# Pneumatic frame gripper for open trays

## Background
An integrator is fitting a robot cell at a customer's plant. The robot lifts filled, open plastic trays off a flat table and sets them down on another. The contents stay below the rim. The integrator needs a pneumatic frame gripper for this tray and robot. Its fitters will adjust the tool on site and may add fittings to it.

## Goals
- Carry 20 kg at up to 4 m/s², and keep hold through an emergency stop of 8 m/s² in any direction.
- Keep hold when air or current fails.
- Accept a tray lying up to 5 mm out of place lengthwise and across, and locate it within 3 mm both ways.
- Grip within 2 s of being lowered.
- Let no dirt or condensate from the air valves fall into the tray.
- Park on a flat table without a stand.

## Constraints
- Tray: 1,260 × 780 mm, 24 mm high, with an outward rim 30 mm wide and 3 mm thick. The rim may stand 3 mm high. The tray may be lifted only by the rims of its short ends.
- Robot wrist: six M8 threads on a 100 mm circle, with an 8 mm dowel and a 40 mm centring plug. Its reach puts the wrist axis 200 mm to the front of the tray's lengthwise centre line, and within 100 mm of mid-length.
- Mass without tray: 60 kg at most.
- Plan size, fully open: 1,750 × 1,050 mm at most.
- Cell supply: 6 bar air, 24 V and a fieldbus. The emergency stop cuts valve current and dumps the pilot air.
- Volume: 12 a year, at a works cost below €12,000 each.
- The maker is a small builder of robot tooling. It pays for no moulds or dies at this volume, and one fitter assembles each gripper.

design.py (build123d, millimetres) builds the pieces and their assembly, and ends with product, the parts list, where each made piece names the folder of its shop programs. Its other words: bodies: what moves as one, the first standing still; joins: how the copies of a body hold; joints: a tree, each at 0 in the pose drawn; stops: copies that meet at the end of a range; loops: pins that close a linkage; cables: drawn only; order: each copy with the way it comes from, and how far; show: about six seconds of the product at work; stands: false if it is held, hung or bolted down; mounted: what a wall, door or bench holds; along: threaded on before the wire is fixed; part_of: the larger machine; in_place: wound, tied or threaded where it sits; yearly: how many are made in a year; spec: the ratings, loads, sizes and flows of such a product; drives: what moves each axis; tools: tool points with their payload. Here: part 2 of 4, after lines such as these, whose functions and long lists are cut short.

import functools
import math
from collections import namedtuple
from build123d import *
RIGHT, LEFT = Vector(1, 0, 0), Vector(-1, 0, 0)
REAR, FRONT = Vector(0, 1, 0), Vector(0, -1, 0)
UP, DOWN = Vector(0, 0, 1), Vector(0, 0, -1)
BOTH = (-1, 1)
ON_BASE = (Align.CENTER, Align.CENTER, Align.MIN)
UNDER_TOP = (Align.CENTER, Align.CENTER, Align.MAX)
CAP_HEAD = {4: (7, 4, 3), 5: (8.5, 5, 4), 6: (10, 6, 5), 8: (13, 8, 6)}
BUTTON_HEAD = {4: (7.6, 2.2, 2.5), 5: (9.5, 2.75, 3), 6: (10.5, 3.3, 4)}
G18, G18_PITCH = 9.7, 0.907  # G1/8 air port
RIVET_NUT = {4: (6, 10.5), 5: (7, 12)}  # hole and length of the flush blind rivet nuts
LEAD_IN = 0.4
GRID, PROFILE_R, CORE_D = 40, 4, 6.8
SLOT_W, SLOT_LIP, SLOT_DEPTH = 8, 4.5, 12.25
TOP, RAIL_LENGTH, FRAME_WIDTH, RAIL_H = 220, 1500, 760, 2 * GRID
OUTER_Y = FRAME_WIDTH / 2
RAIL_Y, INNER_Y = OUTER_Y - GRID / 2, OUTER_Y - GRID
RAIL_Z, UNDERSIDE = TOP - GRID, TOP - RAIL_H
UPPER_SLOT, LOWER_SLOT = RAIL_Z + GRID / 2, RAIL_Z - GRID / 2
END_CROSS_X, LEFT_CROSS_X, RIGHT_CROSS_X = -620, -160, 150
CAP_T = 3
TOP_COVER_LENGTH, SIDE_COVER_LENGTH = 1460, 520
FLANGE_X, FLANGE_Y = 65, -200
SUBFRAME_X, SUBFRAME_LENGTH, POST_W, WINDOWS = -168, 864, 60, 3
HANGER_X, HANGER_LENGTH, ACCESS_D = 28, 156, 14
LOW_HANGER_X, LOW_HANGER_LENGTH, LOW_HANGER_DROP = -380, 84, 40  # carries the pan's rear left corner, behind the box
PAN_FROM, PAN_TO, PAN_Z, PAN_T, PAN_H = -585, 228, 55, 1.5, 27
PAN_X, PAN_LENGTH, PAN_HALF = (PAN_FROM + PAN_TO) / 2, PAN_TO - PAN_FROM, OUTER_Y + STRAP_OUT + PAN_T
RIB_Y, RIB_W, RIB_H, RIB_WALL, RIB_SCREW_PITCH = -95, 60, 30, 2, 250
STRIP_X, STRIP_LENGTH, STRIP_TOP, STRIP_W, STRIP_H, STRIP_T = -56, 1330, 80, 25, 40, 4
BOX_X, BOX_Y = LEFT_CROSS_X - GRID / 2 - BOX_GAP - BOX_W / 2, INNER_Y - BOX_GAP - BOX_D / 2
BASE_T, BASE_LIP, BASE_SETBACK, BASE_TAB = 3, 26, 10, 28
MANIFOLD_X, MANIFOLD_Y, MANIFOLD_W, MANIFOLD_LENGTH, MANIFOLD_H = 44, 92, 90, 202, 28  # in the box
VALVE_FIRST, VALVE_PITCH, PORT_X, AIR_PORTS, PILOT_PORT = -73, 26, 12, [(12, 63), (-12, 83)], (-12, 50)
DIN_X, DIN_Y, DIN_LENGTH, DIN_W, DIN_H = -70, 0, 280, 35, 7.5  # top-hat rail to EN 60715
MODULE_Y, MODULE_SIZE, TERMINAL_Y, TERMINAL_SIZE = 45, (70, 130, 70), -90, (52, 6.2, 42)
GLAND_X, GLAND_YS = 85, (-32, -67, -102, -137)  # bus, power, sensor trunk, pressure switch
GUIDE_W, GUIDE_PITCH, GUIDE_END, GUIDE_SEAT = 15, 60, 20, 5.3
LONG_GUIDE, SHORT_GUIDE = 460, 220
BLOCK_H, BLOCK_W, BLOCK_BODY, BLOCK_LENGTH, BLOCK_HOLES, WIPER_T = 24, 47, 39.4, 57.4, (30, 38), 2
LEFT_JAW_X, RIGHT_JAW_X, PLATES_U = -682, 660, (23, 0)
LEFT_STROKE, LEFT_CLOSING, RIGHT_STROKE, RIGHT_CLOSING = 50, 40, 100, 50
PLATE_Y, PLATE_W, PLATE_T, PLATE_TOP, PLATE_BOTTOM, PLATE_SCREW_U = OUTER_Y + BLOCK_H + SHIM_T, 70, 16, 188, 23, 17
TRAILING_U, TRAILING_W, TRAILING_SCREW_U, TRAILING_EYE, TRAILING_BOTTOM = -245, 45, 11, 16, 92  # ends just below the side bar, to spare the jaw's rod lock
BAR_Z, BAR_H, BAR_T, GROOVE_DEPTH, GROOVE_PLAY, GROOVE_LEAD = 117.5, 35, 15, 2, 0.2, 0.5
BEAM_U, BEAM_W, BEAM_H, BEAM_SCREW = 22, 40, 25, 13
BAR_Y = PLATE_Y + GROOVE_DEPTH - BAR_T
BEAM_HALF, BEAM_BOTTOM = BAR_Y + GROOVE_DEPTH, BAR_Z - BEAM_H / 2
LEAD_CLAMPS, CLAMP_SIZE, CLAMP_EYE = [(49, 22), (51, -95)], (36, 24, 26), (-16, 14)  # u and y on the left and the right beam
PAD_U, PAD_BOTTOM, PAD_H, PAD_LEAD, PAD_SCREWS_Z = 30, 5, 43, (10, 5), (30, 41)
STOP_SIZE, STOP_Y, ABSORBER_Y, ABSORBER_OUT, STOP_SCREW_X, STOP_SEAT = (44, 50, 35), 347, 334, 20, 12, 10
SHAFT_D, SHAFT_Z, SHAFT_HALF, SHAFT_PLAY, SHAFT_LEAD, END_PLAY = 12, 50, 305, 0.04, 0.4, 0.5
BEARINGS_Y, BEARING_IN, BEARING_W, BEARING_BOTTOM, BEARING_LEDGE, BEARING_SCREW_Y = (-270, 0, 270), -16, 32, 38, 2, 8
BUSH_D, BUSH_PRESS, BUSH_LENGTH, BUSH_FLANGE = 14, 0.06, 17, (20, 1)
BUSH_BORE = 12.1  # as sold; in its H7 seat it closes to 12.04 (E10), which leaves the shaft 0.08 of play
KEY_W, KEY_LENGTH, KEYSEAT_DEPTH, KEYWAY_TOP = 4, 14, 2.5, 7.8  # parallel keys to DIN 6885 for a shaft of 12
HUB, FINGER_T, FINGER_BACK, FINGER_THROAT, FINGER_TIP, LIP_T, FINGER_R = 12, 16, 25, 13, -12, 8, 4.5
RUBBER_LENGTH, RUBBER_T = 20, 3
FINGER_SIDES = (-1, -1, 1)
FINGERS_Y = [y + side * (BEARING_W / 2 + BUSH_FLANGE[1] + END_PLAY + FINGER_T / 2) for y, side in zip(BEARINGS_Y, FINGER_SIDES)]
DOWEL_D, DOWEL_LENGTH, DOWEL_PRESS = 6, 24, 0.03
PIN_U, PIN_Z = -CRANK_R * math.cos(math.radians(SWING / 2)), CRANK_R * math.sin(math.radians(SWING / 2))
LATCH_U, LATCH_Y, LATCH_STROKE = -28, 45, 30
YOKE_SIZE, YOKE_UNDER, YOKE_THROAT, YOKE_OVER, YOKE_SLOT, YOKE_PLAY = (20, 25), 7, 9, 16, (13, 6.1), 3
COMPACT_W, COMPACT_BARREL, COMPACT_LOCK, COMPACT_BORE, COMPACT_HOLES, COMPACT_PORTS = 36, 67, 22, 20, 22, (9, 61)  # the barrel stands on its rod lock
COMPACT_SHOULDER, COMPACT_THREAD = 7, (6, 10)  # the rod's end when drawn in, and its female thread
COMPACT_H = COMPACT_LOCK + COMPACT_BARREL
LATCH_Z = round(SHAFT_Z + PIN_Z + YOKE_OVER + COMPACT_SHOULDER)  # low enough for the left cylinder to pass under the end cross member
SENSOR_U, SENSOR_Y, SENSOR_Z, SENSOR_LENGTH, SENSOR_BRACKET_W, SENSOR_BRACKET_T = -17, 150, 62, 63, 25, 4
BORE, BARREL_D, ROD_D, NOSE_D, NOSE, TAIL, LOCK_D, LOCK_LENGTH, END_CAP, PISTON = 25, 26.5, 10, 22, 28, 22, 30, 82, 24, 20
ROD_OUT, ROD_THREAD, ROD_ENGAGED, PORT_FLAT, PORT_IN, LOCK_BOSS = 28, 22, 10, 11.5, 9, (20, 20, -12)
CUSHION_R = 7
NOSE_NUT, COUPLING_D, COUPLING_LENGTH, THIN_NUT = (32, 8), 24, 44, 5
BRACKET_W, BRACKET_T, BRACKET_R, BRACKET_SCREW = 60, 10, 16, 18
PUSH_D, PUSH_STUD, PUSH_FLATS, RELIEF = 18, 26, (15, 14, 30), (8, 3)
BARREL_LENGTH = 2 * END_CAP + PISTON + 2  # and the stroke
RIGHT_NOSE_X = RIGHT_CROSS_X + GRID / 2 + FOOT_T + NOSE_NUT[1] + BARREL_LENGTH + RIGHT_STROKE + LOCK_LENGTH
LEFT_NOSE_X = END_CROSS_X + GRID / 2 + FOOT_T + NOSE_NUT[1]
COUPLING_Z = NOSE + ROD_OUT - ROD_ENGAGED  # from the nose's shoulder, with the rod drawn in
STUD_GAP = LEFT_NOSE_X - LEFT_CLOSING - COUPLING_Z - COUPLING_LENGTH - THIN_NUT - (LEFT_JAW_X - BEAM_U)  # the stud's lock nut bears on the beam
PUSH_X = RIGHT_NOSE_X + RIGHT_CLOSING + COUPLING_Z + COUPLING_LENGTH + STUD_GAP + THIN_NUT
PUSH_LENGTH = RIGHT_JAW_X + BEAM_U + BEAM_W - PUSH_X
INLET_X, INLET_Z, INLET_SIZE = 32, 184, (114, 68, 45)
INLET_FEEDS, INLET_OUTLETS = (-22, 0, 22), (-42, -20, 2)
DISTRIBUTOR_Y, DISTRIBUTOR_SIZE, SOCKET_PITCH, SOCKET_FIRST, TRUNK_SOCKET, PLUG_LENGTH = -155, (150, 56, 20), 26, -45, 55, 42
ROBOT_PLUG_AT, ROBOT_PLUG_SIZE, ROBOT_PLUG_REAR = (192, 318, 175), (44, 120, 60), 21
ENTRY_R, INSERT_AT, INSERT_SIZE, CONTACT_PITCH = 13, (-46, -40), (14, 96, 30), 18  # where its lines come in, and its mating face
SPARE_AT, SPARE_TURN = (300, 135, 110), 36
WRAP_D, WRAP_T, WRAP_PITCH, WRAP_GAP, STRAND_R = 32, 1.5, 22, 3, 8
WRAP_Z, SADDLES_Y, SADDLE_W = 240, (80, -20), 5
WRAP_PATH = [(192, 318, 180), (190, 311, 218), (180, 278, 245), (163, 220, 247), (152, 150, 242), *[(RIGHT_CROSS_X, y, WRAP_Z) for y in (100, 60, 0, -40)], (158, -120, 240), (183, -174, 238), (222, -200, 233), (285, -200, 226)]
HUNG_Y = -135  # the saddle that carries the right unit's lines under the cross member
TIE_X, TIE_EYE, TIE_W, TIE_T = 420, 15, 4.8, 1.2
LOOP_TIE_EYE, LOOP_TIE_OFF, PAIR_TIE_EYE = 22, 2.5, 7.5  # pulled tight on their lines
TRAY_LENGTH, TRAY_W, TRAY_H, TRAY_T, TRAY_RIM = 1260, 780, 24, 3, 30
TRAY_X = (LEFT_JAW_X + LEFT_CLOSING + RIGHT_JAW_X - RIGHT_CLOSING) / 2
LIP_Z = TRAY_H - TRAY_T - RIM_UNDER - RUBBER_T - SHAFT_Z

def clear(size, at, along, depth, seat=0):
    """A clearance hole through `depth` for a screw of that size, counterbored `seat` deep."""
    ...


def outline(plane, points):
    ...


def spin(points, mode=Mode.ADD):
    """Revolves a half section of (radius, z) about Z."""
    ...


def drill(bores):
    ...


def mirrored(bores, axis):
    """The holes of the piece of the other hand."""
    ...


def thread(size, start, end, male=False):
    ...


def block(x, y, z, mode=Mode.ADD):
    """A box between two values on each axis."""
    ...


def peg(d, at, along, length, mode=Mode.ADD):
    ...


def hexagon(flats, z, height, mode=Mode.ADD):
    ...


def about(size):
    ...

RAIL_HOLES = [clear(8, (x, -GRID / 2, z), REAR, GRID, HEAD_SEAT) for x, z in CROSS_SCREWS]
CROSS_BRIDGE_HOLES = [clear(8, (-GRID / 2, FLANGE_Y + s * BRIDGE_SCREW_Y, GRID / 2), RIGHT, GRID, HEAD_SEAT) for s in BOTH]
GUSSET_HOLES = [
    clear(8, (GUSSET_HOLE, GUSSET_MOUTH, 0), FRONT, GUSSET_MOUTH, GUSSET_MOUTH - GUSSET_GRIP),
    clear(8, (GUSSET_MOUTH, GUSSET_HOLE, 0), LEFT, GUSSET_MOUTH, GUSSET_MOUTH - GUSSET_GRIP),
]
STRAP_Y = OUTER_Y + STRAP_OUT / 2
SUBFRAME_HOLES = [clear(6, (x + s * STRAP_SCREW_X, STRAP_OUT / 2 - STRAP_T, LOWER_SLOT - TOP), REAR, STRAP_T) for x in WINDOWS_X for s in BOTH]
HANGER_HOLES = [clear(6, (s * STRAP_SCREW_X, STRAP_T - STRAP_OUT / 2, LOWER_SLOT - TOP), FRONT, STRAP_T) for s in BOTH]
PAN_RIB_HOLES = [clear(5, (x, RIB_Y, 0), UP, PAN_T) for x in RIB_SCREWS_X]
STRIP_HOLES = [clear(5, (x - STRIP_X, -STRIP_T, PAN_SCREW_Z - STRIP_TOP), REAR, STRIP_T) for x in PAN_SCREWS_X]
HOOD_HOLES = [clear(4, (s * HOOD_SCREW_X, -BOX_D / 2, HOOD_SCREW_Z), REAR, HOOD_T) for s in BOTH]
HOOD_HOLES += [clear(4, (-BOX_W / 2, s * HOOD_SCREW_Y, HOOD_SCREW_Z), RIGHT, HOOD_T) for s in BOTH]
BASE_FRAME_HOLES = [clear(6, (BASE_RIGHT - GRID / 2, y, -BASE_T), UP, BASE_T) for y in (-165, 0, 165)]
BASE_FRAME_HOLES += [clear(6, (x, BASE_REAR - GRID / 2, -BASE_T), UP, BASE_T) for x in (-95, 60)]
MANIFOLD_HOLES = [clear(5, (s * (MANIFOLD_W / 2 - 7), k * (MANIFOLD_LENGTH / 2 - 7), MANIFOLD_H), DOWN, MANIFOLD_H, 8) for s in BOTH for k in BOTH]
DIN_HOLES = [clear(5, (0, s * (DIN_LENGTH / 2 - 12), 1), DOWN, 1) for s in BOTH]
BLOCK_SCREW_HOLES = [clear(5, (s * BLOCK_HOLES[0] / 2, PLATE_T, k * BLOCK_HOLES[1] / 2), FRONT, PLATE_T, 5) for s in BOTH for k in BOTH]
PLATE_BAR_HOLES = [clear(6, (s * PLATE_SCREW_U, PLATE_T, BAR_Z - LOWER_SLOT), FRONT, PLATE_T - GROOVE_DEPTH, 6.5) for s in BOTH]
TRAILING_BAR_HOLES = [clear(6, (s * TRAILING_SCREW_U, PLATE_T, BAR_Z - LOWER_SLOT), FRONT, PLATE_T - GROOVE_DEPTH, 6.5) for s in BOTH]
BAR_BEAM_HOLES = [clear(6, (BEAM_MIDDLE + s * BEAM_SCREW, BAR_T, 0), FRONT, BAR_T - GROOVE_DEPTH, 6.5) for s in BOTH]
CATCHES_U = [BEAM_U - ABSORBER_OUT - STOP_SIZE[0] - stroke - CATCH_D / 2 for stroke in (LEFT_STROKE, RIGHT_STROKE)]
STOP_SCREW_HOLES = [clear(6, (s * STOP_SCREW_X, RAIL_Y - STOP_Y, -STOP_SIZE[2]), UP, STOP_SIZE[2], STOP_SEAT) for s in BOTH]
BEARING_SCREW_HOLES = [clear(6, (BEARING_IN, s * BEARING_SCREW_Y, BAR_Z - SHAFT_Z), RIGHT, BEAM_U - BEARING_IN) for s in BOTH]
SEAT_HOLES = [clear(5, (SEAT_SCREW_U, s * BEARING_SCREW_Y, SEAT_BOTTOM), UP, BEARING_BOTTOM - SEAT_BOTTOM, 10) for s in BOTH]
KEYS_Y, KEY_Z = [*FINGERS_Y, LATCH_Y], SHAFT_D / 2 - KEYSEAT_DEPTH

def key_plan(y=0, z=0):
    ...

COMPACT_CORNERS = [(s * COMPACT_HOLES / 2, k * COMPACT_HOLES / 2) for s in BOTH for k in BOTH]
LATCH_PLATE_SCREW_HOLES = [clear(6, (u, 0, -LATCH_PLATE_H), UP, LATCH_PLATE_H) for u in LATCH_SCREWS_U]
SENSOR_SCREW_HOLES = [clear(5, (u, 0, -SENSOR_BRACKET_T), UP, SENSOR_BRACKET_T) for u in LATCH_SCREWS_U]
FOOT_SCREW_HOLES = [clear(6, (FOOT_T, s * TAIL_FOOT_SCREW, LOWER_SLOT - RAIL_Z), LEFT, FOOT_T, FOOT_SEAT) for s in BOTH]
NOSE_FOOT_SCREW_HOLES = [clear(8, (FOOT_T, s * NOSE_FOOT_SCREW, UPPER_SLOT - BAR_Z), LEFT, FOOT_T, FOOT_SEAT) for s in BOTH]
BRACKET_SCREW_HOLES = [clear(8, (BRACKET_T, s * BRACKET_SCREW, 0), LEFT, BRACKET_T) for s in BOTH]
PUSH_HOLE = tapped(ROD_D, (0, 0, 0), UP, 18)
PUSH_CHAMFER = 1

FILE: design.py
def make_push_rod():
    r, stud, c, end = PUSH_D / 2, ROD_D / 2, PUSH_CHAMFER, PUSH_LENGTH + PUSH_STUD
    flats, flat_length, flat_from = PUSH_FLATS
    with BuildPart() as rod:
        spin([(0, 0), (r - c, 0), (r, c), (r, PUSH_LENGTH), (RELIEF[0] / 2, PUSH_LENGTH), (RELIEF[0] / 2, PUSH_LENGTH + RELIEF[1]), (stud, PUSH_LENGTH + RELIEF[1]), (stud, end - c), (stud - c, end), (0, end)])
        with Locations(*[(0, s * (flats + PUSH_D) / 2, flat_from) for s in BOTH]):
            Box(PUSH_D, PUSH_D, flat_length, align=ON_BASE, mode=Mode.SUBTRACT)
        drill([PUSH_HOLE])
    return rod.part


# ---------------------------------------------------------------- bought: fasteners and profile parts


@functools.cache
def make_cap_screw(d, length):
    head, high, key = CAP_HEAD[d]
    with BuildPart() as screw:
        spin([(0, -length), (d / 2 - 0.5, -length), (d / 2, 0.5 - length), (d / 2, 0), (head / 2, 0), (head / 2, 0.9 * high), (0.45 * head, high), (0, high)])
        hexagon(key, high, -0.55 * high, Mode.SUBTRACT)
    return screw.part


@functools.cache
def make_button_screw(d, length):
    head, high, key = BUTTON_HEAD[d]
    with BuildPart() as screw:
        spin([(0, -length), (d / 2 - 0.5, -length), (d / 2, 0.5 - length), (d / 2, 0), (head / 2, 0), (head / 2, 0.15 * high), (0.45 * head, 0.4 * high), (0.23 * head, high), (0, high)])
        hexagon(key, high, -0.6 * high, Mode.SUBTRACT)
    return screw.part


@functools.cache
def make_set_screw(d, length):
    with BuildPart() as screw:
        spin([(0, -length), (d / 2 - 0.6, -length), (d / 2, 0.6 - length), (d / 2, 0), (0, 0)])
        hexagon(d / 2, 0, -0.4 * length, Mode.SUBTRACT)
    return screw.part


@functools.cache
def make_nut(d, flats, high):
    with BuildPart() as nut:
        hexagon(flats, 0, high)
        corner, edge = 0.58 * flats, 0.06 * flats
        spin([(d / 2, 0), (flats / 2, 0), (corner, edge), (corner, high - edge), (flats / 2, high), (d / 2, high)], Mode.INTERSECT)
    return nut.part


def make_lock_nut(d, flats, high, collar):
    """With the collar that holds its nylon ring."""
    with BuildPart() as nut:
        add(make_nut(d, flats, high))
        spin([(d / 2, high), (0.47 * flats, high), (0.4 * flats, high + collar), (d / 2, high + collar)])
    return nut.part


def make_rivet_nut(d, wall):
    """As set: it bulges behind the wall."""
    r, length = RIVET_NUT[d][0] / 2, RIVET_NUT[d][1]
    outside = [(r + LEAD_IN, 0), (r, -LEAD_IN), (r, -wall), (r + 0.8, -wall), (r + 0.8, -wall - 1.2), (r, -wall - 1.2), (r, -length)]
    with BuildPart() as nut:
        spin([(d / 2 + 0.2, 0), *outside, (d / 2, -length), (d / 2, d + 1 - length), (d / 2 + 0.2, d + 1.2 - length)])
    return nut.part


def make_washer(bore, d, t):
    with BuildPart() as washer:
        spin([(bore / 2, 0), (d / 2, 0), (d / 2, t), (bore / 2, t)])
    return washer.part


def make_dowel(d, length):
    r, end = d / 2, d / 10
    with BuildPart() as dowel:
        spin([(0, 0), (r - end, 0), (r, end), (r, length - end), (r - end, length), (0, length)])
    return dowel.part


def make_key():
    with BuildPart() as key:
        extrude(key_plan(), KEY_W)
    return key.part


SLOT_NUT_FROM, SLOT_NUT_TO = -3, -11


def make_slot_nut(d):
    """Lies along X; z = 0 is the profile's face."""
    side = [(3.9, SLOT_NUT_FROM), (3.9, -SLOT_LIP), (6.8, -SLOT_LIP), (6.8, -9), (5.2, SLOT_NUT_TO)]
    with BuildPart() as nut:
        extrude(outline(Plane.YZ, side + [(-y, z) for y, z in reversed(side)]), 11, both=True)
        peg(d, (0, 0, 0), DOWN, SLOT_DEPTH, Mode.SUBTRACT)
    return nut.part


def make_end_cap():
    with BuildPart() as cap:
        with BuildSketch():
            RectangleRounded(RAIL_H, GRID, PROFILE_R)
        extrude(amount=CAP_T)
        fillet(cap.edges().group_by(Axis.Z)[-1], 1.5)
        for s in BOTH:
            peg(CORE_D + 0.09, (s * GRID / 2, 0, 0), DOWN, 12)  # the ribs are drawn as a plain peg, as crushed in the core
    return cap.part


def make_slot_cover(length):
    w = SLOT_W / 2
    side = [(w, 0), (w, -SLOT_LIP), (w + 0.4, -SLOT_LIP), (w - 0.4, -SLOT_LIP - 1.5), (w - 0.8, -SLOT_LIP - 1.5), (w - 0.8, -0.8)]
    with BuildPart() as cover:
        extrude(outline(Plane.YZ, side + [(-y, z) for y, z in reversed(side)]), length / 2, both=True)
    return cover.part


# ---------------------------------------------------------------- bought: guides and cylinders


def guide_section(play=0):
    w = GUIDE_W / 2 + play
    side = [(w, 0), (w, 4), (w - 2, 6), (w - 2, 9.5), (w, 11.5), (w, 13.5 + play), (w - 1.5, GUIDE_W + play)]
    return outline(Plane.YZ, side + [(-y, z) for y, z in reversed(side)])


def guide_holes(length):
    return [clear(4, (x - length / 2, 0, GUIDE_W), DOWN, GUIDE_W, GUIDE_SEAT) for x in range(GUIDE_END, length, GUIDE_PITCH)]


def make_guide_rail(length):
    with BuildPart() as rail:
        extrude(guide_section(), length / 2, both=True)
        drill(guide_holes(length))
    return rail.part


BLOCK_FLANGE = 10
BLOCK_THREADS = [(s * BLOCK_HOLES[0] / 2, k * BLOCK_HOLES[1] / 2, BLOCK_H) for s in BOTH for k in BOTH]
WIPER_SCREWS = [(-12.5, 12), (12.5, 12)]
WIPER_THREADS = [(s * BLOCK_LENGTH / 2, y, z) for s in BOTH for y, z in WIPER_SCREWS]


def make_guide_block():
    with BuildPart() as carriage:
        block(about(BLOCK_LENGTH), about(32), (4.3, BLOCK_H - 1))
        block(about(BLOCK_BODY), about(BLOCK_W), (BLOCK_H - BLOCK_FLANGE, BLOCK_H))
        extrude(guide_section(0.04), BLOCK_LENGTH, both=True, mode=Mode.SUBTRACT)
        for at in BLOCK_THREADS:
            peg(5, at, DOWN, BLOCK_FLANGE, Mode.SUBTRACT)
        for at in WIPER_THREADS:
            peg(2.5, at, Vector(-at[0], 0, 0), 7, Mode.SUBTRACT)
    return carriage.part


def make_guide_wiper():
    """With its two captive screws."""
    with BuildPart() as wiper:
        block((0, WIPER_T), about(32), (4.3, BLOCK_H - 1))
        extrude(guide_section(0.04), WIPER_T, both=True, mode=Mode.SUBTRACT)
        for y, z in WIPER_SCREWS:
            peg(2.5, (0, y, z), LEFT, 5)
            peg(4.5, (WIPER_T, y, z), RIGHT, 1)
    return wiper.part


def cylinder_ports(stroke):
    """Along the cylinder from the nose's shoulder: the closing port and the opening port."""
    return -LOCK_LENGTH - PORT_IN, -LOCK_LENGTH - BARREL_LENGTH - stroke + PORT_IN


def cylinder_threads(stroke, by_tail):
    """The threads in use: the ports, and the nose or the tail."""
    back = -LOCK_LENGTH - BARREL_LENGTH - stroke
    mount = thread(NOSE_D, UP * back, UP * (back - TAIL), True) if by_tail else thread(NOSE_D, UP * 0, UP * TAIL, True)
    ports = [thread(G18, (PORT_FLAT, 0, z), (PORT_FLAT - 6, 0, z)) for z in cylinder_ports(stroke)]
    lock = thread(5, (0, LOCK_BOSS[1], LOCK_BOSS[2]), (0, LOCK_BOSS[1] - 6, LOCK_BOSS[2]))
    return [mount, lock, *ports]


def make_cylinder(stroke):
    """Barrel, end caps and rod lock. The rod points along Z, the ports along X and the lock's port along Y."""
    back, r = -LOCK_LENGTH - BARREL_LENGTH - stroke, BARREL_D / 2
    head, cap = -LOCK_LENGTH - END_CAP, back + END_CAP
    with BuildPart() as cylinder:
        spin([(0, back - TAIL), (NOSE_D / 2, back - TAIL), (NOSE_D / 2, back), (r, back), (r, -LOCK_LENGTH), (LOCK_D / 2 - 1, -LOCK_LENGTH), (LOCK_D / 2, 1 - LOCK_LENGTH),
              (LOCK_D / 2, 0), (NOSE_D / 2, 0), (NOSE_D / 2, TAIL), (9, TAIL), (9, NOSE), (0, NOSE)])
        peg(LOCK_BOSS[0], (0, 0, LOCK_BOSS[2]), REAR, LOCK_BOSS[1])
        # Bore, cushion chambers and rod bush
        spin([(0, back + 5), (CUSHION_R, back + 5), (CUSHION_R, cap), (BORE / 2, cap), (BORE / 2, head), (CUSHION_R, head), (CUSHION_R, -LOCK_LENGTH - 5), (ROD_D / 2 + 0.03, -LOCK_LENGTH - 5), (ROD_D / 2 + 0.03, NOSE), (0, NOSE)], Mode.SUBTRACT)
        for z in cylinder_ports(stroke):
            peg(16, (PORT_FLAT, 0, z), RIGHT, 5, Mode.SUBTRACT)
            peg(G18, (PORT_FLAT, 0, z), LEFT, 6, Mode.SUBTRACT)
            peg(3, (0, 0, z), RIGHT, PORT_FLAT, Mode.SUBTRACT)
        peg(5, (0, LOCK_BOSS[1], LOCK_BOSS[2]), FRONT, 6, Mode.SUBTRACT)
    return cylinder.part


def make_piston_rod(stroke):
    """Drawn in: rod, piston with grooves for two seals and the magnet, and cushion boss."""
    front, r, end = -LOCK_LENGTH - END_CAP - 1 - stroke, BORE / 2 - 0.05, NOSE + ROD_OUT
    back = front - PISTON
    grooves = [point for z in (2, 8.5, 15) for point in ((r, back + z), (r - 2, back + z), (r - 2, back + z + 3), (r, back + z + 3))]
    with BuildPart() as rod:
        spin([(0, back - 10), (5, back - 10), (5, back), (r, back), *grooves, (r, front), (ROD_D / 2, front), (ROD_D / 2, end - 1), (ROD_D / 2 - 1, end), (0, end)])
    return rod.part


def make_coupling():
    r, end = COUPLING_D / 2, COUPLING_LENGTH + ROD_THREAD
    with BuildPart() as coupling:
        hexagon(17, 0, 14)
        spin([(0, 14), (r - 1, 14), (r, 15), (r, COUPLING_LENGTH - 1), (r - 1, COUPLING_LENGTH), (ROD_D / 2, COUPLING_LENGTH), (ROD_D / 2, end - 1), (ROD_D / 2 - 1, end), (0, end)])
        peg(ROD_D, (0, 0, 0), UP, 20, Mode.SUBTRACT)
    return coupling.part


SWITCH_TOP = BARREL_D / 2 + 9


def make_band_switch():
    with BuildPart() as switch:
        Cylinder(BARREL_D / 2 + 1, 10)
        block(about(9), (BARREL_D / 2 - 1, SWITCH_TOP), about(26))
        Cylinder(BARREL_D / 2, 26, mode=Mode.SUBTRACT)
    return switch.part


COMPACT_SCREW_HOLES = [clear(4, (x, y, COMPACT_H), DOWN, COMPACT_H, 5) for x, y in COMPACT_CORNERS]
LATCH_PORTS_Z = [COMPACT_LOCK + z for z in COMPACT_PORTS]
LATCH_LOCK_Z = COMPACT_LOCK / 2
GROOVE_SWITCHES = ((-4, COMPACT_LOCK + 50 - LATCH_STROKE), (4, COMPACT_LOCK + 50))


def groove_section(y):
    face = COMPACT_W / 2
    side = [(face, 2), (face - 1, 2), (face - 1, 2.6), (face - 6, 2.6)]
    return outline(Plane.XY, [(x, y + w) for x, w in side] + [(x, y - w) for x, w in reversed(side)])


def make_latch_cylinder():
    """Stands on its rod lock, which a spring applies and air releases; the lock's inside is not drawn"""
    with BuildPart() as cylinder:
        Box(COMPACT_W, COMPACT_W, COMPACT_H, align=ON_BASE)
        chamfer(cylinder.edges().filter_by(Axis.Z), 2.5)
        bush = ROD_D / 2 + 0.03
        barrel = [(bush, 7), (7, 7), (7, 14), (COMPACT_BORE / 2, 14), (COMPACT_BORE / 2, 56), (7, 56), (7, 63), (0, 63)]
        spin([(0, 0), (bush, 0), *[(r, COMPACT_LOCK + z) for r, z in barrel]], Mode.SUBTRACT)
        for z in (LATCH_LOCK_Z, *LATCH_PORTS_Z):
            peg(5, (0, -COMPACT_W / 2, z), REAR, 6, Mode.SUBTRACT)
        for z in LATCH_PORTS_Z:
            peg(2, (0, 0, z), FRONT, COMPACT_W / 2, Mode.SUBTRACT)
        for y, _ in GROOVE_SWITCHES:
            extrude(Pos(0, 0, COMPACT_LOCK) * groove_section(y), COMPACT_BARREL, dir=UP, mode=Mode.SUBTRACT)
        drill(COMPACT_SCREW_HOLES)
    return cylinder.part


def make_latch_rod():
    r, (d, deep) = COMPACT_BORE / 2 - 0.05, COMPACT_THREAD
    piston = [(ROD_D / 2, 45), (r, 45), (r, 48), (r - 2, 48), (r - 2, 52), (r, 52), (r, 55), (0, 55)]
    with BuildPart() as rod:
        spin([(0, -COMPACT_SHOULDER), (ROD_D / 2, -COMPACT_SHOULDER), *[(x, COMPACT_LOCK + z) for x, z in piston]])
        peg(d, DOWN * COMPACT_SHOULDER, UP, deep, Mode.SUBTRACT)
    return rod.part


def make_groove_switch():
    with BuildPart() as switch:
        extrude(groove_section(0), 13, both=True)
    return switch.part


def make_bush():
    r, seat, flange, t = BUSH_BORE / 2, (BUSH_D + BUSH_PRESS) / 2, BUSH_FLANGE[0] / 2, BUSH_FLANGE[1]
    with BuildPart() as bush:
        spin([(r, t - BUSH_LENGTH), (seat - 0.4, t - BUSH_LENGTH), (seat, t + 0.8 - BUSH_LENGTH), (seat, 0), (flange, 0), (flange, t), (r + 0.4, t), (r, t - 0.4)])
    return bush.part


ABSORBER_LENGTH = 78


def make_shock_absorber():
    """Its face is z = 0. It is drawn pressed home, without the 5 mm that it stands out when free"""
    with BuildPart() as absorber:
        spin([(0, 0), (4.5, 0), (4.5, -5), (6, -5), (6, 1 - ABSORBER_LENGTH), (5, -ABSORBER_LENGTH), (0, -ABSORBER_LENGTH)])
        hexagon(5, -ABSORBER_LENGTH, 5, Mode.SUBTRACT)
    return absorber.part


def make_tray_sensor():
    with BuildPart() as sensor:
        spin([(0, 0), (5.5, 0), (6, 0.5), (6, SENSOR_LENGTH - 5), (4, SENSOR_LENGTH - 5), (3, SENSOR_LENGTH), (0, SENSOR_LENGTH)])
    return sensor.part


# ---------------------------------------------------------------- bought: air and electrics

# Push-in fittings: thread, body, tube, height and reach of the outlets, height of the throttle screw, the ways that the outlets point
Fitting = namedtuple("Fitting", "stud body tube high reach throttle outlets", defaults=(0, (RIGHT,)))
FITTINGS = {
    "Elbow 4": Fitting(G18, 13, 4, 15, 18), "Elbow 6": Fitting(G18, 13, 6, 15, 20), "Elbow 8": Fitting(G18, 14, 8, 15, 22),
    "Lock elbow": Fitting(5, 9, 4, 9, 16), "Lock tee": Fitting(5, 9, 4, 9, 16, outlets=(RIGHT, LEFT)),
    "Flow control": Fitting(G18, 13, 6, 13, 22, 8), "Latch flow control": Fitting(5, 9, 4, 9, 16, 5),
}
STUD, SOCKET, STRAIGHT = 4.5, 6, 22


def make_elbow(kind):
    stud, body, tube, high, reach, throttle, outlets = FITTINGS[kind]
    top = high + body / 2 + (0 if throttle else 2)
    with BuildPart() as elbow:
        hexagon(body, 0, 4)
        spin([(0, -STUD), (stud / 2, -STUD), (stud / 2, 4), (body / 2, 4), (body / 2, top - 1), (body / 2 - 1, top), (0, top)])
        for out in outlets:
            peg(tube + 3.5, (0, 0, high), out, reach)
        if throttle:
            peg(body / 2, (0, 0, top), UP, throttle)
        else:
            hexagon(4, top, -3, Mode.SUBTRACT)
        for out in outlets:
            peg(tube, UP * high + out * reach, -out, SOCKET, Mode.SUBTRACT)
            peg(tube / 2, (0, 0, high), out, reach, Mode.SUBTRACT)
        peg(tube / 2 + 0.4, (0, 0, -STUD), UP, STUD + high + tube / 2, Mode.SUBTRACT)
    return elbow.part


def make_straight_fitting():
    with BuildPart() as fitting:
        hexagon(14, 0, 8)
        spin([(0, -STUD), (G18 / 2, -STUD), (G18 / 2, 8), (6.5, 8), (6.5, STRAIGHT), (0, STRAIGHT)])
        spin([(0, -STUD), (2.5, -STUD), (2.5, STRAIGHT - SOCKET), (4, STRAIGHT - SOCKET), (4, STRAIGHT), (0, STRAIGHT)], Mode.SUBTRACT)
    return fitting.part


VALVES_Y = {name: VALVE_FIRST + k * VALVE_PITCH for k, name in enumerate(("locks", "left jaw", "left latch", "right jaw", "right latch"))}
WORKING_PORTS = [(s * PORT_X, y + s * VALVE_PITCH / 4) for y in VALVES_Y.values() for s in BOTH]
MANIFOLD_PORTS = [*WORKING_PORTS, *AIR_PORTS, PILOT_PORT]
MULTIPOLE_AT = (0, 71, MANIFOLD_H + 20)


def make_valve_manifold():
    with BuildPart() as manifold:
        Box(MANIFOLD_W, MANIFOLD_LENGTH, MANIFOLD_H, align=ON_BASE)
        with Locations(MULTIPOLE_AT):
            Box(54, 18, MULTIPOLE_AT[2] - MANIFOLD_H, align=UNDER_TOP)
        for x, y in MANIFOLD_PORTS:
            peg(G18, (x, y, 0), UP, 8, Mode.SUBTRACT)
            peg(5, (x, y, 0), UP, MANIFOLD_H if (x, y) in WORKING_PORTS else 18, Mode.SUBTRACT)
        drill(MANIFOLD_HOLES)
    return manifold.part


def make_solenoid_valve():
    with BuildPart() as valve:
        Box(64, 18, 32, align=ON_BASE)
        with GridLocations(88, 0, 2, 1):
            Box(24, 16, 38, align=ON_BASE)
        for s in BOTH:  # hand overrides
            peg(5, (s * 24, 0, 32), UP, 2)
    return valve.part


def make_din_rail():
    side = [(13.5, 0), (13.5, DIN_H - 1), (DIN_W / 2, DIN_H - 1), (DIN_W / 2, DIN_H), (12.5, DIN_H), (12.5, 1)]
    with BuildPart() as rail:
        extrude(outline(Plane.XZ, side + [(-x, z) for x, z in reversed(side)]), DIN_LENGTH / 2, both=True)
        drill(DIN_HOLES)
    return rail.part


def rail_device(size, entries):
    """A housing that snaps onto the top-hat rail, with its wire entries (x, y, diameter) on top."""
    w, length, high = size
    edge = DIN_W / 2
    with BuildPart() as device:
        block(about(w), about(length), (0, high))
        chamfer(device.edges().filter_by(Axis.Y).group_by(Axis.Z)[-1], 4)
        for s in BOTH:
            hook = [(edge, 0), (edge, -1), (edge - 0.5, -1), (edge + 0.5, -4), (edge + 1.2, -4), (edge + 1.2, 0)]
            extrude(outline(Plane.XZ, [(s * x, z) for x, z in hook]), length / 2, both=True)
        for x, y, d in entries:
            peg(d, (x, y, high), DOWN, SOCKET, Mode.SUBTRACT)
    return device.part


MODULE_ENTRIES = {
    "bus": (18, -52, 7), "inputs": (18, -30, 8), "pressure switch": (18, -10, 5), "outputs": (18, 45, 8),
    "24 V valves": (-18, -56, 3), "24 V logic": (-18, -48, 3), "0 V": (-18, -40, 3),
}
TERMINALS = ("earth", "0 V", "24 V logic", "24 V valves")  # along the rail: the earth terminal, the plain one and the two fuses
TERMINAL_ENTRY = 15


def make_io_module():
    return rail_device(MODULE_SIZE, MODULE_ENTRIES.values())


def make_terminal():
    return rail_device(TERMINAL_SIZE, [(s * TERMINAL_ENTRY, 0, 3.5) for s in BOTH])


GLAND_HIGH = 24


def make_gland():
    with BuildPart() as gland:
        hexagon(19, 0, 4)
        hexagon(19, 7, 11)
        spin([(0, -9), (8, -9), (8, 18), (9, 18), (7, GLAND_HIGH), (0, GLAND_HIGH)])
        peg(8, (0, 0, -9), UP, 9 + GLAND_HIGH, Mode.SUBTRACT)
    return gland.part


INLET_HOLES = [clear(6, (-8, z - INLET_Z, INLET_SIZE[2]), DOWN, INLET_SIZE[2], 20) for z in (LOWER_SLOT, UPPER_SLOT)]
INLET_PORTS = [((-INLET_SIZE[0] / 2, y, 26), LEFT) for y in INLET_FEEDS] + [((x, -INLET_SIZE[1] / 2, z), FRONT) for x, z in zip(INLET_OUTLETS, (12, 33, 12))]
PRESSURE_SWITCH_AT = (42, -INLET_SIZE[1] / 2 - 22, 26)


def make_inlet_block():
    """Hand vent, regulator with gauge, soft start and pressure switch; the exhaust and the pilot air pass through. Y is up."""
    w, h, t = INLET_SIZE
    with BuildPart() as inlet:
        Box(w, h, t, align=ON_BASE)
        fillet(inlet.edges().filter_by(Axis.Y).group_by(Axis.Z)[-1], 4)
        block((27, 29), about(h), (t - 5, t), Mode.SUBTRACT)
        peg(30, (-34, -8, t), UP, 22)  # the regulator's knob
        peg(28, (12, -14, t), UP, 12)  # gauge
        peg(24, (12, -14, t + 10), UP, 2, Mode.SUBTRACT)
        peg(12, (42, 16, t), UP, 10)  # hand vent
        peg(16, PRESSURE_SWITCH_AT, REAR, 22)
        for at, out in INLET_PORTS:
            peg(G18, at, -out, 8, Mode.SUBTRACT)
        drill(INLET_HOLES)
    return inlet.part


SOCKETS = [(SOCKET_FIRST + k * SOCKET_PITCH, s * SOCKET_PITCH / 2) for s in BOTH for k in range(4)] + [(TRUNK_SOCKET, 0)]
DISTRIBUTOR_HOLES = [clear(4, (s * (DISTRIBUTOR_SIZE[0] / 2 - 7), 0, DISTRIBUTOR_SIZE[2]), DOWN, DISTRIBUTOR_SIZE[2], 5) for s in BOTH]


def make_distributor():
    with BuildPart() as distributor:
        Box(*DISTRIBUTOR_SIZE, align=ON_BASE)
        fillet(distributor.edges().filter_by(Axis.Z), 4)
        for x, y in SOCKETS:
            peg(12, (x, y, DISTRIBUTOR_SIZE[2]), DOWN, 9, Mode.SUBTRACT)
        drill(DISTRIBUTOR_HOLES)
    return distributor.part


def make_sensor_plug():
    with BuildPart() as plug:
        spin([(0, -7), (6, -7), (6, 0), (7.5, 0), (7.5, 11), (6, 11), (6, 13), (7, 13), (7, 28), (5, 31), (4.5, PLUG_LENGTH), (0, PLUG_LENGTH)])
    return plug.part


CLAMP_HOLE = clear(6, (0, 0, CLAMP_SIZE[2]), DOWN, CLAMP_SIZE[2], 7)


def make_lead_clamp():
    w, length, high = CLAMP_SIZE
    with BuildPart() as clamp:
        block((9 - w, 9), about(length), (0, high))
        fillet(clamp.edges().filter_by(Axis.Y).group_by(Axis.Z)[-1], 3)
        peg(10, (CLAMP_EYE[0], -length / 2, CLAMP_EYE[1]), REAR, length, Mode.SUBTRACT)
        drill([CLAMP_HOLE])
    return clamp.part


STRANDS = [Vector(STRAND_R, 0).rotate(Axis.Z, 72 * k) for k in range(5)]
ENTRIES = [strand * (ENTRY_R / STRAND_R) for strand in STRANDS]
ENTRY_H = 4
ROBOT_PLUG_HOLES = [clear(6, (ROBOT_PLUG_SIZE[0] / 2, INSERT_AT[0] + s * 22, LOWER_SLOT - ROBOT_PLUG_AT[2]), LEFT, ROBOT_PLUG_SIZE[0], 20) for s in BOTH]


def make_robot_plug():
    """Three air lines, bus and 24 V in one keyed coupling on the cross member. It faces the open right bay; the robot's hood locks onto its four pegs with a lever."""
    (w, d, h), (y, z), (deep, long, high) = ROBOT_PLUG_SIZE, INSERT_AT, INSERT_SIZE
    with BuildPart() as plug:
        block(about(w), (ROBOT_PLUG_REAR - d, ROBOT_PLUG_REAR), (-h, 0))
        fillet(plug.edges().filter_by(Axis.X), 3)
        with Locations((w / 2, y, z)):
            Box(deep, long, high, align=(Align.MAX, Align.CENTER, Align.CENTER), mode=Mode.SUBTRACT)
        with Locations((w / 2, y + CONTACT_PITCH / 2, z + high / 2)):  # key
            Box(deep, 4, 3, align=(Align.MAX, Align.CENTER, Align.MAX))
        for k in range(len(STRANDS)):
            peg(12, (w / 2 - deep, y + (k - 2) * CONTACT_PITCH, z), RIGHT, deep - 3)
        for s in BOTH:
            peg(5, (w / 2 - 6, y + s * CONTACT_PITCH, -h - 4), UP, h + 8)
        for at in ENTRIES:
            peg(13, at, UP, ENTRY_H)
            peg(8, at + UP * ENTRY_H, DOWN, SOCKET, Mode.SUBTRACT)
        peg(5, (0, 0, 0), DOWN, SOCKET, Mode.SUBTRACT)
        drill(ROBOT_PLUG_HOLES)
    return plug.part


def frames(path, count, across=RIGHT):
    """Planes along a path, Z along it, that do not twist."""
    planes = []
    for k in range(count + 1):
        ahead = path.tangent_at(k / count)
        across = (across - ahead * across.dot(ahead)).normalized()
        planes.append(Plane(path.position_at(k / count), across, ahead))
    return planes


WRAP_LINE = Edge.make_spline([Vector(p) for p in WRAP_PATH], [UP, Vector(1, 0.3, -0.15).normalized()], scale=False)
WRAP_PLANES = frames(WRAP_LINE, 24)
LOOP_PATH = [WRAP_PATH[-1], (358, -135, 206), (397, -21, 180), (378, 107, 152), (299, 187, 128), (197, 198, 116), (68, 149, 120), (-8, 141, 135), (-72, 181, 158)]
LOOP_LINE = Edge.make_spline([Vector(p) for p in LOOP_PATH], [WRAP_PLANES[-1].z_dir, Vector(-0.6, 0.75, 0.28).normalized()], scale=False)
LOOP_PLANES = frames(LOOP_LINE, 16, WRAP_PLANES[-1].x_dir)[1:]
TO_LEFT = [(Vector(-393, -100, 176), Vector(-0.9, 0.42, -0.08).normalized()), (Vector(-474, -60, 168), Vector(-0.89, 0.45, -0.1).normalized())]  # the left latch's two leads


def make_spiral_wrap():
    """A band wound round the lead to the robot. It begins one turn above the plug, where the lines have drawn together."""
    steps = 12
    turns = round(WRAP_LINE.length / WRAP_PITCH)
    planes = frames(WRAP_LINE, turns * steps)[steps:]
    width = round(steps * (1 - WRAP_GAP / WRAP_PITCH))
    count = len(planes) - width
    corners = [(WRAP_D / 2, 0), (WRAP_D / 2, width), (WRAP_D / 2 - WRAP_T, width), (WRAP_D / 2 - WRAP_T, 0)]
    helices = [[planes[k + ahead].from_local_coords((r * math.cos(k * math.tau / steps), r * math.sin(k * math.tau / steps), 0)) for k in range(count)] for r, ahead in corners]
    faces = [Face.make_surface(Wire.make_polygon([helix[k] for helix in helices])) for k in (0, -1)]
    for start in range(0, count - 1, steps // 2):
        spans = [helix[start:start + steps // 2 + 1] for helix in helices]
        edges = [Edge.make_spline(span, parameters=list(range(len(span)))) for span in spans]
        faces += [Face.make_surface_from_curves(edges[k - 1], edges[k]) for k in range(4)]
    return Solid(Shell(faces)).fix()


def make_saddle(through=REAR):
    """Snaps into the slot; its tie goes round a bundle that runs along the slot or across it."""
    w, centre = SLOT_W / 2, WRAP_Z - TOP
    side = [(10, 6), (10, 0), (w, 0), (w, -SLOT_LIP), (w + 0.5, -SLOT_LIP), (w - 0.8, -SLOT_LIP - 2.5), (w - 1.2, -SLOT_LIP - 2.5), (w - 1.2, 0)]
    with BuildPart() as saddle:
        extrude(outline(Plane.XZ, side + [(-x, z) for x, z in reversed(side)]), SADDLE_W, both=True)
        peg(WRAP_D + 2 * TIE_T, UP * centre - through * (SADDLE_W / 2), through, SADDLE_W)
        peg(WRAP_D + 0.1, UP * centre - through * 10, through, 20, Mode.SUBTRACT)
    return saddle.part


TIE_SPAN = (LOCK_D + TIE_EYE) / 2 + TIE_T


def make_lead_tie():
    """One loop goes round the rod lock, the other round the lines to the right jaw."""
    with BuildPart() as tie:
        with BuildSketch():
            for mode, more in ((Mode.ADD, TIE_T), (Mode.SUBTRACT, 0)):
                Circle(LOCK_D / 2 + more, mode=mode)
                with Locations((TIE_SPAN, 0)):
                    Circle(TIE_EYE / 2 + more, mode=mode)
        extrude(amount=TIE_W / 2, both=True)
    return tie.part


def make_bundle_tie(eye):
    """Lies round lines that run along Z."""
    with BuildPart() as tie:
        with BuildSketch():
            Circle(eye / 2 + TIE_T)
            with Locations((eye / 2, 0)):
                Rectangle(TIE_W, TIE_W, align=(Align.MIN, Align.CENTER))
            Circle(eye / 2, mode=Mode.SUBTRACT)
        extrude(amount=TIE_W / 2, both=True)
    return tie.part


def make_tray():
    with BuildPart() as tray:
        with BuildSketch(Plane.XY.offset(TRAY_H)):
            RectangleRounded(TRAY_LENGTH, TRAY_W, 4)
        extrude(amount=-TRAY_T)
        with BuildSketch():
            RectangleRounded(TRAY_LENGTH - 2 * TRAY_RIM, TRAY_W - 2 * TRAY_RIM, 20)
        extrude(amount=TRAY_H)
        with BuildSketch(Plane.XY.offset(TRAY_T)):
            RectangleRounded(TRAY_LENGTH - 2 * (TRAY_RIM + TRAY_T), TRAY_W - 2 * (TRAY_RIM + TRAY_T), 20 - TRAY_T)
        extrude(amount=TRAY_H, mode=Mode.SUBTRACT)
    return tray.part


# ---------------------------------------------------------------- where each copy stands


def facing(at, out, along=None):
    """A place whose Z points `out`."""
    return Plane(at, x_dir=along, z_dir=out).location


def spot(place, point):
    return (place * Pos(point)).position


def way(place, direction):
    return spot(place, direction) - place.position


def heads(places, bores):
    """The screws in these holes."""
    return [place * facing(b.at + b.along * b.seat, -b.along) for place in places for b in bores]


def slot_nuts(places, bores):
    """The slot nuts behind these holes."""
    found = [(spot(place, b.at + b.along * b.depth), way(place, -b.along)) for place in places for b in bores]
    return [facing(at, out, RIGHT if abs(at.Y) > INNER_Y - 1 else REAR) for at, out in found]


def on_jaws(*places):
    return [jaw * place for jaw in JAWS for place in places]


HALF_TURN = Rot(0, 0, 180)
JAWS = LEFT_JAW, RIGHT_JAW = Pos(LEFT_JAW_X, 0, 0) * HALF_TURN, Pos(RIGHT_JAW_X, 0, 0)
CARRIAGES = [jaw * Pos(u, 0, 0) for jaw, u in zip(JAWS, PLATES_U)]
SIDES = (HALF_TURN, Location())
BOX = Pos(BOX_X, BOX_Y, UNDERSIDE)
MANIFOLD = BOX * Pos(MANIFOLD_X, MANIFOLD_Y, 0)
INLET = facing((INLET_X, INNER_Y, INLET_Z), FRONT, RIGHT)
DISTRIBUTOR = facing((LEFT_CROSS_X - GRID / 2, DISTRIBUTOR_Y, LOWER_SLOT), LEFT, REAR)  # under the bridge's screws
CYLINDERS = facing((LEFT_NOSE_X, LATCH_Y, BAR_Z), LEFT, FRONT), facing((RIGHT_NOSE_X, FLANGE_Y, RAIL_Z), RIGHT, DOWN)  # the left throttles face the sub-frame's first window
RODS = CYLINDERS[0] * Pos(0, 0, LEFT_CLOSING), CYLINDERS[1] * Pos(0, 0, RIGHT_CLOSING)
STROKES, CLOSINGS = (LEFT_STROKE, RIGHT_STROKE), (LEFT_CLOSING, RIGHT_CLOSING)
LATCH = Pos(LATCH_U, LATCH_Y, LATCH_Z)
STOPS = [jaw * Pos(BEAM_U - closing, 0, 0) for jaw, closing in zip(JAWS, CLOSINGS)]
BLOCKS_X = CARRIAGES[0].position.X, RIGHT_JAW_X + TRAILING_U, CARRIAGES[1].position.X


def on_guide(x, side):
    return facing((x, side * OUTER_Y, LOWER_SLOT), REAR * side, RIGHT)


def manifold_elbows(valve, *outs):
    """In a valve's two working ports."""
    return [MANIFOLD * facing((s * PORT_X, VALVES_Y[valve] + s * VALVE_PITCH / 4, 0), DOWN, out) for s, out in zip(BOTH, outs)]


def set_screw_top(length):
    """Its tip bears on the finger shaft."""
    return (SHAFT_D - SHAFT_PLAY) / 2 + length


SET_SCREWS = {"Finger screw": (6, 16), "Crank screw": (5, 6), "Yoke stud": (COMPACT_THREAD[0], 16)}


AT = {
    "Front rail": [Pos(0, -RAIL_Y, RAIL_Z)],
    "Rear rail": [Pos(0, RAIL_Y, RAIL_Z)],
    "End cross member": [Pos(END_CROSS_X, 0, UPPER_SLOT)],
    "Left cross member": [Pos(LEFT_CROSS_X, 0, RAIL_Z)],
    "Right cross member": [Pos(RIGHT_CROSS_X, 0, RAIL_Z)],
    "Bridge": [Pos(FLANGE_X, FLANGE_Y, TOP)],
    "Gusset": [Pos(x + side * GRID / 2, y, UPPER_SLOT) * Rot(0, 0, turn) for x, side, y, turn in
               ((END_CROSS_X, -1, -INNER_Y, 90), (END_CROSS_X, -1, INNER_Y, 180), (LEFT_CROSS_X, -1, -INNER_Y, 90), (RIGHT_CROSS_X, 1, -INNER_Y, 0))],
    "End cap": [facing((s * RAIL_LENGTH / 2, k * RAIL_Y, RAIL_Z), RIGHT * s, UP) for s in BOTH for k in BOTH],
    "Top slot cover": [Pos(0, s * RAIL_Y, TOP) for s in BOTH],
    "Side slot cover": [facing(((RAIL_LENGTH - SIDE_COVER_LENGTH) / 2, INNER_Y, z), FRONT, RIGHT) for z in (LOWER_SLOT, UPPER_SLOT)],

    "Sub-frame": [Pos(SUBFRAME_X, -STRAP_Y, TOP)],
    "Rear hanger": [Pos(HANGER_X, STRAP_Y, TOP)],
    "Low hanger": [Pos(LOW_HANGER_X, STRAP_Y, TOP)],
    "Pan": [Pos(PAN_X, 0, PAN_Z)],
    "Pan rib": [Pos(PAN_X, RIB_Y, PAN_Z + PAN_T + RIB_H / 2)],
    "Front strip": [Pos(STRIP_X, -PAN_HALF, STRIP_TOP)],
    "Rear strip": [Pos(STRIP_X, PAN_HALF, STRIP_TOP)],
    "Box base": [BOX],
    "Box hood": [BOX],
    "Valve manifold": [MANIFOLD],
    "Solenoid valve": [MANIFOLD * Pos(0, y, MANIFOLD_H) for y in VALVES_Y.values()],
    "Top-hat rail": [BOX * Pos(DIN_X, DIN_Y, 0)],
    "IO module": [BOX * Pos(DIN_X, MODULE_Y, DIN_H)],
    "Earth terminal": [BOX * Pos(DIN_X, TERMINAL_Y, DIN_H)],
    "Terminal": [BOX * Pos(DIN_X, TERMINAL_Y + TERMINAL_SIZE[1], DIN_H)],
    "Fuse terminal": [BOX * Pos(DIN_X, TERMINAL_Y + k * TERMINAL_SIZE[1], DIN_H) for k in (2, 3)],
    "Gland": [BOX * facing((GLAND_X, y, -BASE_T), DOWN) for y in GLAND_YS],
    "Gland nut": [BOX * Pos(GLAND_X, y, 0) for y in GLAND_YS],
    "Inlet block": [INLET],
    "Straight fitting": [INLET * facing(at, out) for at, out in INLET_PORTS[:3]],
    "Elbow 4": manifold_elbows("left latch", LEFT, LEFT) + manifold_elbows("right latch", RIGHT, RIGHT) + manifold_elbows("locks", LEFT, RIGHT),
    "Elbow 6": manifold_elbows("left jaw", LEFT, LEFT) + manifold_elbows("right jaw", RIGHT, RIGHT) + [INLET * facing(*INLET_PORTS[5], UP), MANIFOLD * facing((*PILOT_PORT, 0), DOWN, RIGHT)],
    "Elbow 8": [MANIFOLD * facing((x, y, 0), DOWN, RIGHT) for x, y in AIR_PORTS] + [INLET * facing(at, out, LEFT) for at, out in INLET_PORTS[3:5]],
    "Distributor": [DISTRIBUTOR],
    "Sensor plug": [DISTRIBUTOR * Pos(x, y, DISTRIBUTOR_SIZE[2]) for x, y in SOCKETS],
    "Robot plug": [Pos(ROBOT_PLUG_AT)],
    "Spare plug": [facing(SPARE_AT, RIGHT.rotate(Axis.Z, SPARE_TURN))],
    "Spiral wrap": [Location()],
    "Saddle": [Pos(RIGHT_CROSS_X, y, TOP) for y in SADDLES_Y],
    "Cross saddle": [facing((RIGHT_CROSS_X, HUNG_Y, UNDERSIDE), DOWN, RIGHT)],
    "Lead tie": [facing((TIE_X, FLANGE_Y, RAIL_Z), RIGHT, (REAR + UP).normalized())],
    "Loop tie": [LOOP_PLANES[k].location * Pos(LOOP_TIE_OFF, 0, 0) for k in (2, 4, 7, 15)],
    "Pair tie": [facing(at, ahead, UP.cross(ahead)) for at, ahead in TO_LEFT],
    "Short guide": [on_guide((SHORT_GUIDE - RAIL_LENGTH) / 2, s) for s in BOTH],
    "Long guide": [on_guide((RAIL_LENGTH - LONG_GUIDE) / 2, s) for s in BOTH],
    "Guide block": [on_guide(x, s) for x in BLOCKS_X for s in BOTH],
    "Guide shim": [on_guide(x, s) * Pos(0, 0, BLOCK_H) for x in BLOCKS_X for s in BOTH],
    "Guide wiper": [on_guide(x, s) * end * Pos(BLOCK_LENGTH / 2, 0, 0) for x in BLOCKS_X for s in BOTH for end in SIDES],
    "Stop block": [Pos(spot(stop, LEFT * (ABSORBER_OUT + STOP_SIZE[0] / 2))) * side * Pos(0, STOP_Y, UNDERSIDE) for stop in STOPS for side in SIDES],
    "Shock absorber": [stop * facing((0, s * ABSORBER_Y, BAR_Z), RIGHT) for stop in STOPS for s in BOTH],
    "Absorber nut": [stop * facing((-ABSORBER_OUT - STOP_SIZE[0], s * ABSORBER_Y, BAR_Z), LEFT) for stop in STOPS for s in BOTH],
    "Carriage plate": [carriage * side * Pos(0, PLATE_Y, LOWER_SLOT) for carriage in CARRIAGES for side in SIDES],
    "Trailing plate": [RIGHT_JAW * Pos(TRAILING_U, 0, 0) * side * Pos(0, PLATE_Y, LOWER_SLOT) for side in SIDES],
    "Short side bar": [LEFT_JAW * Pos(0, s * BAR_Y, BAR_Z) * Rot(90 - 90 * s, 0, 0) for s in BOTH],
    "Long side bar": [RIGHT_JAW * Pos(0, s * BAR_Y, BAR_Z) * Rot(90 - 90 * s, 0, 0) for s in BOTH],
    "Catch pin": [jaw * facing((u, s * (BAR_Y + BAR_T), BAR_Z), FRONT * s) for jaw, u in zip(JAWS, CATCHES_U) for s in BOTH],
    "Jaw beam": on_jaws(Pos(0, 0, BAR_Z)),
    "Lead clamp": [jaw * Pos(u, y, BAR_Z + BEAM_H / 2) for jaw, (u, y) in zip(JAWS, LEAD_CLAMPS)],
    "Corner pad": [carriage * Pos(-(PLATE_W + PAD_U) / 2, 0, 0) * side * Pos(0, PLATE_Y + PLATE_T / 2, 0) for carriage in CARRIAGES for side in SIDES],
    "Pad screw": [carriage * facing((-PLATE_W / 2 - PAD_U, s * (PLATE_Y + PLATE_T / 2), z), LEFT) for carriage in CARRIAGES for s in BOTH for z in PAD_SCREWS_Z],
    "Bearing block": on_jaws(*[Pos(0, y, SHAFT_Z) for y in BEARINGS_Y]),
    "Bush": on_jaws(*[facing((0, y + s * BEARING_W / 2, SHAFT_Z), REAR * s) for y, s in zip(BEARINGS_Y, FINGER_SIDES)]),
    "Rim seat": on_jaws(*[Pos(0, y, 0) for y in BEARINGS_Y]),
    "Finger shaft": on_jaws(Pos(0, 0, SHAFT_Z)),
    "Key": on_jaws(*[Pos(0, y, SHAFT_Z + KEY_Z) for y in KEYS_Y]),
    "Finger screw": on_jaws(*[facing((set_screw_top(SET_SCREWS["Finger screw"][1]), y, SHAFT_Z), RIGHT) for y in FINGERS_Y]),
    "Crank screw": on_jaws(facing((set_screw_top(SET_SCREWS["Crank screw"][1]), LATCH_Y, SHAFT_Z), RIGHT)),
    "Finger": on_jaws(*[Pos(0, y, SHAFT_Z) for y in FINGERS_Y]),
    "Finger pad": on_jaws(*[Pos(FINGER_TIP + RUBBER_LENGTH / 2, y, SHAFT_Z + LIP_Z) for y in FINGERS_Y]),
    "Crank": on_jaws(Pos(0, LATCH_Y, SHAFT_Z)),
    "Crank pin": on_jaws(facing((PIN_U, LATCH_Y - DOWEL_LENGTH / 2, SHAFT_Z + PIN_Z), REAR)),
    "Yoke": on_jaws(Pos(LATCH_U, LATCH_Y, SHAFT_Z + PIN_Z)),
    "Yoke stud": on_jaws(facing((LATCH_U, LATCH_Y, SHAFT_Z + PIN_Z + YOKE_THROAT), DOWN)),
    "Latch plate": on_jaws(Pos(0, LATCH_Y, BEAM_BOTTOM)),
    "Latch cylinder": on_jaws(LATCH),
    "Latch rod": on_jaws(LATCH),
    "Groove switch": on_jaws(*[LATCH * Pos(0, y, z) for y, z in GROOVE_SWITCHES]),
    "Latch flow control": on_jaws(*[LATCH * facing((0, -COMPACT_W / 2, z), FRONT, LEFT) for z in LATCH_PORTS_Z]),
    "Lock elbow": on_jaws(LATCH * facing((0, -COMPACT_W / 2, LATCH_LOCK_Z), FRONT, LEFT)),
    "Sensor bracket": on_jaws(Pos(0, SENSOR_Y, BEAM_BOTTOM)),
    "Tray sensor": on_jaws(Pos(SENSOR_U, SENSOR_Y, SENSOR_Z)),
    "Sensor nut": on_jaws(Pos(SENSOR_U, SENSOR_Y, BEAM_BOTTOM), facing((SENSOR_U, SENSOR_Y, BEAM_BOTTOM - SENSOR_BRACKET_T), DOWN)),
    "Nose foot": [Pos(END_CROSS_X + GRID / 2, LATCH_Y, BAR_Z)],
    "Tail foot": [Pos(RIGHT_CROSS_X + GRID / 2, FLANGE_Y, RAIL_Z)],
    "Left cylinder": [CYLINDERS[0]],
    "Right cylinder": [CYLINDERS[1]],
    "Left piston rod": [RODS[0]],
    "Right piston rod": [RODS[1]],
    "Cylinder nut": [CYLINDERS[0], CYLINDERS[1] * Pos(0, 0, -LOCK_LENGTH - BARREL_LENGTH - RIGHT_STROKE - NOSE_NUT[1])],
    "Band switch": [c * Pos(0, 0, -LOCK_LENGTH - END_CAP - 1 - PISTON / 2 - k * stroke) * Rot(0, 0, turn) for c, stroke, turn in zip(CYLINDERS, STROKES, (-90, 0)) for k in (0, 1)],
    "Flow control": [c * facing((PORT_FLAT, 0, z), RIGHT, out) for c, stroke, out in zip(CYLINDERS, STROKES, (FRONT, REAR)) for z in cylinder_ports(stroke)],
    "Lock tee": [c * facing((0, LOCK_BOSS[1], LOCK_BOSS[2]), REAR, out) for c, out in zip(CYLINDERS, (LEFT, DOWN))],
    "Coupling": [rod * Pos(0, 0, COUPLING_Z) for rod in RODS],
    "Rod nut": [rod * Pos(0, 0, COUPLING_Z - THIN_NUT) for rod in RODS],
    "Stud nut": [rod * Pos(0, 0, COUPLING_Z + COUPLING_LENGTH + STUD_GAP) for rod in RODS],
    "Push rod": [facing((PUSH_X, FLANGE_Y, RAIL_Z), RIGHT, UP)],
    "Drive bracket": [RIGHT_JAW * Pos(BEAM_U + BEAM_W, FLANGE_Y, BAR_Z)],
    "Push rod washer": [facing((PUSH_X + PUSH_LENGTH + BRACKET_T, FLANGE_Y, RAIL_Z), RIGHT)],
    "Push rod nut": [facing((PUSH_X + PUSH_LENGTH + BRACKET_T + 2, FLANGE_Y, RAIL_Z), RIGHT)],
    "Tray": [Pos(TRAY_X, 0, 0)],
}

# Screws that go into slot nuts: the pieces that they hold, and their holes
IN_SLOTS = {
    "Gusset screw": [(AT["Gusset"], GUSSET_HOLES)],
    "Nose foot screw": [(AT["Nose foot"], NOSE_FOOT_SCREW_HOLES)],
    "Strap screw": [(AT["Sub-frame"], SUBFRAME_HOLES), (AT["Rear hanger"] + AT["Low hanger"], HANGER_HOLES)],
    "Base screw": [([BOX], BASE_FRAME_HOLES)],
    "Stop screw": [(AT["Stop block"], STOP_SCREW_HOLES)],
    "Tail foot screw": [(AT["Tail foot"], FOOT_SCREW_HOLES)],
    "Inlet screw": [([INLET], INLET_HOLES)],
    "Plug screw": [(AT["Robot plug"], ROBOT_PLUG_HOLES)],
    "Guide screw": [(AT["Short guide"], guide_holes(SHORT_GUIDE)), (AT["Long guide"], guide_holes(LONG_GUIDE))],
    "Distributor screw": [([DISTRIBUTOR], DISTRIBUTOR_HOLES)],
}
AT |= {name: [head for fixing in fixings for head in heads(*fixing)] for name, fixings in IN_SLOTS.items()}
AT |= {f"Slot nut M{d}": [nut for fixings in IN_SLOTS.values() for places, bores in fixings if bores[0].size == d for nut in slot_nuts(places, bores)] for d in (4, 6, 8)}
AT |= {
    "Frame screw": heads(AT["Front rail"], RAIL_HOLES) + heads(AT["Rear rail"], mirrored(RAIL_HOLES, REAR)),
    "Bridge screw": heads(AT["Left cross member"], CROSS_BRIDGE_HOLES) + heads(AT["Right cross member"], mirrored(CROSS_BRIDGE_HOLES, RIGHT)),
    "Strip screw": heads(AT["Front strip"], STRIP_HOLES) + heads(AT["Rear strip"], mirrored(STRIP_HOLES, REAR)),
    "Rib screw": heads(AT["Pan"], PAN_RIB_HOLES),
    "Hood screw": heads([BOX], HOOD_HOLES),
    "Manifold screw": heads([MANIFOLD], MANIFOLD_HOLES),
    "Top-hat screw": heads(AT["Top-hat rail"], DIN_HOLES),
    "Block screw": heads(AT["Carriage plate"] + AT["Trailing plate"], BLOCK_SCREW_HOLES),
    "Plate screw": heads(AT["Carriage plate"], PLATE_BAR_HOLES),
    "Trailing screw": heads(AT["Trailing plate"], TRAILING_BAR_HOLES),
    "Beam screw": heads(AT["Short side bar"] + AT["Long side bar"], BAR_BEAM_HOLES),
    "Bearing screw": heads(AT["Bearing block"], BEARING_SCREW_HOLES),
    "Seat screw": heads(AT["Rim seat"], SEAT_HOLES),
    "Latch plate screw": heads(AT["Latch plate"], LATCH_PLATE_SCREW_HOLES),
    "Latch cylinder screw": heads(AT["Latch cylinder"], COMPACT_SCREW_HOLES),
    "Sensor bracket screw": heads(AT["Sensor bracket"], SENSOR_SCREW_HOLES),
    "Clamp screw": heads(AT["Lead clamp"], [CLAMP_HOLE]),
    "Bracket screw": heads(AT["Drive bracket"], BRACKET_SCREW_HOLES),
}
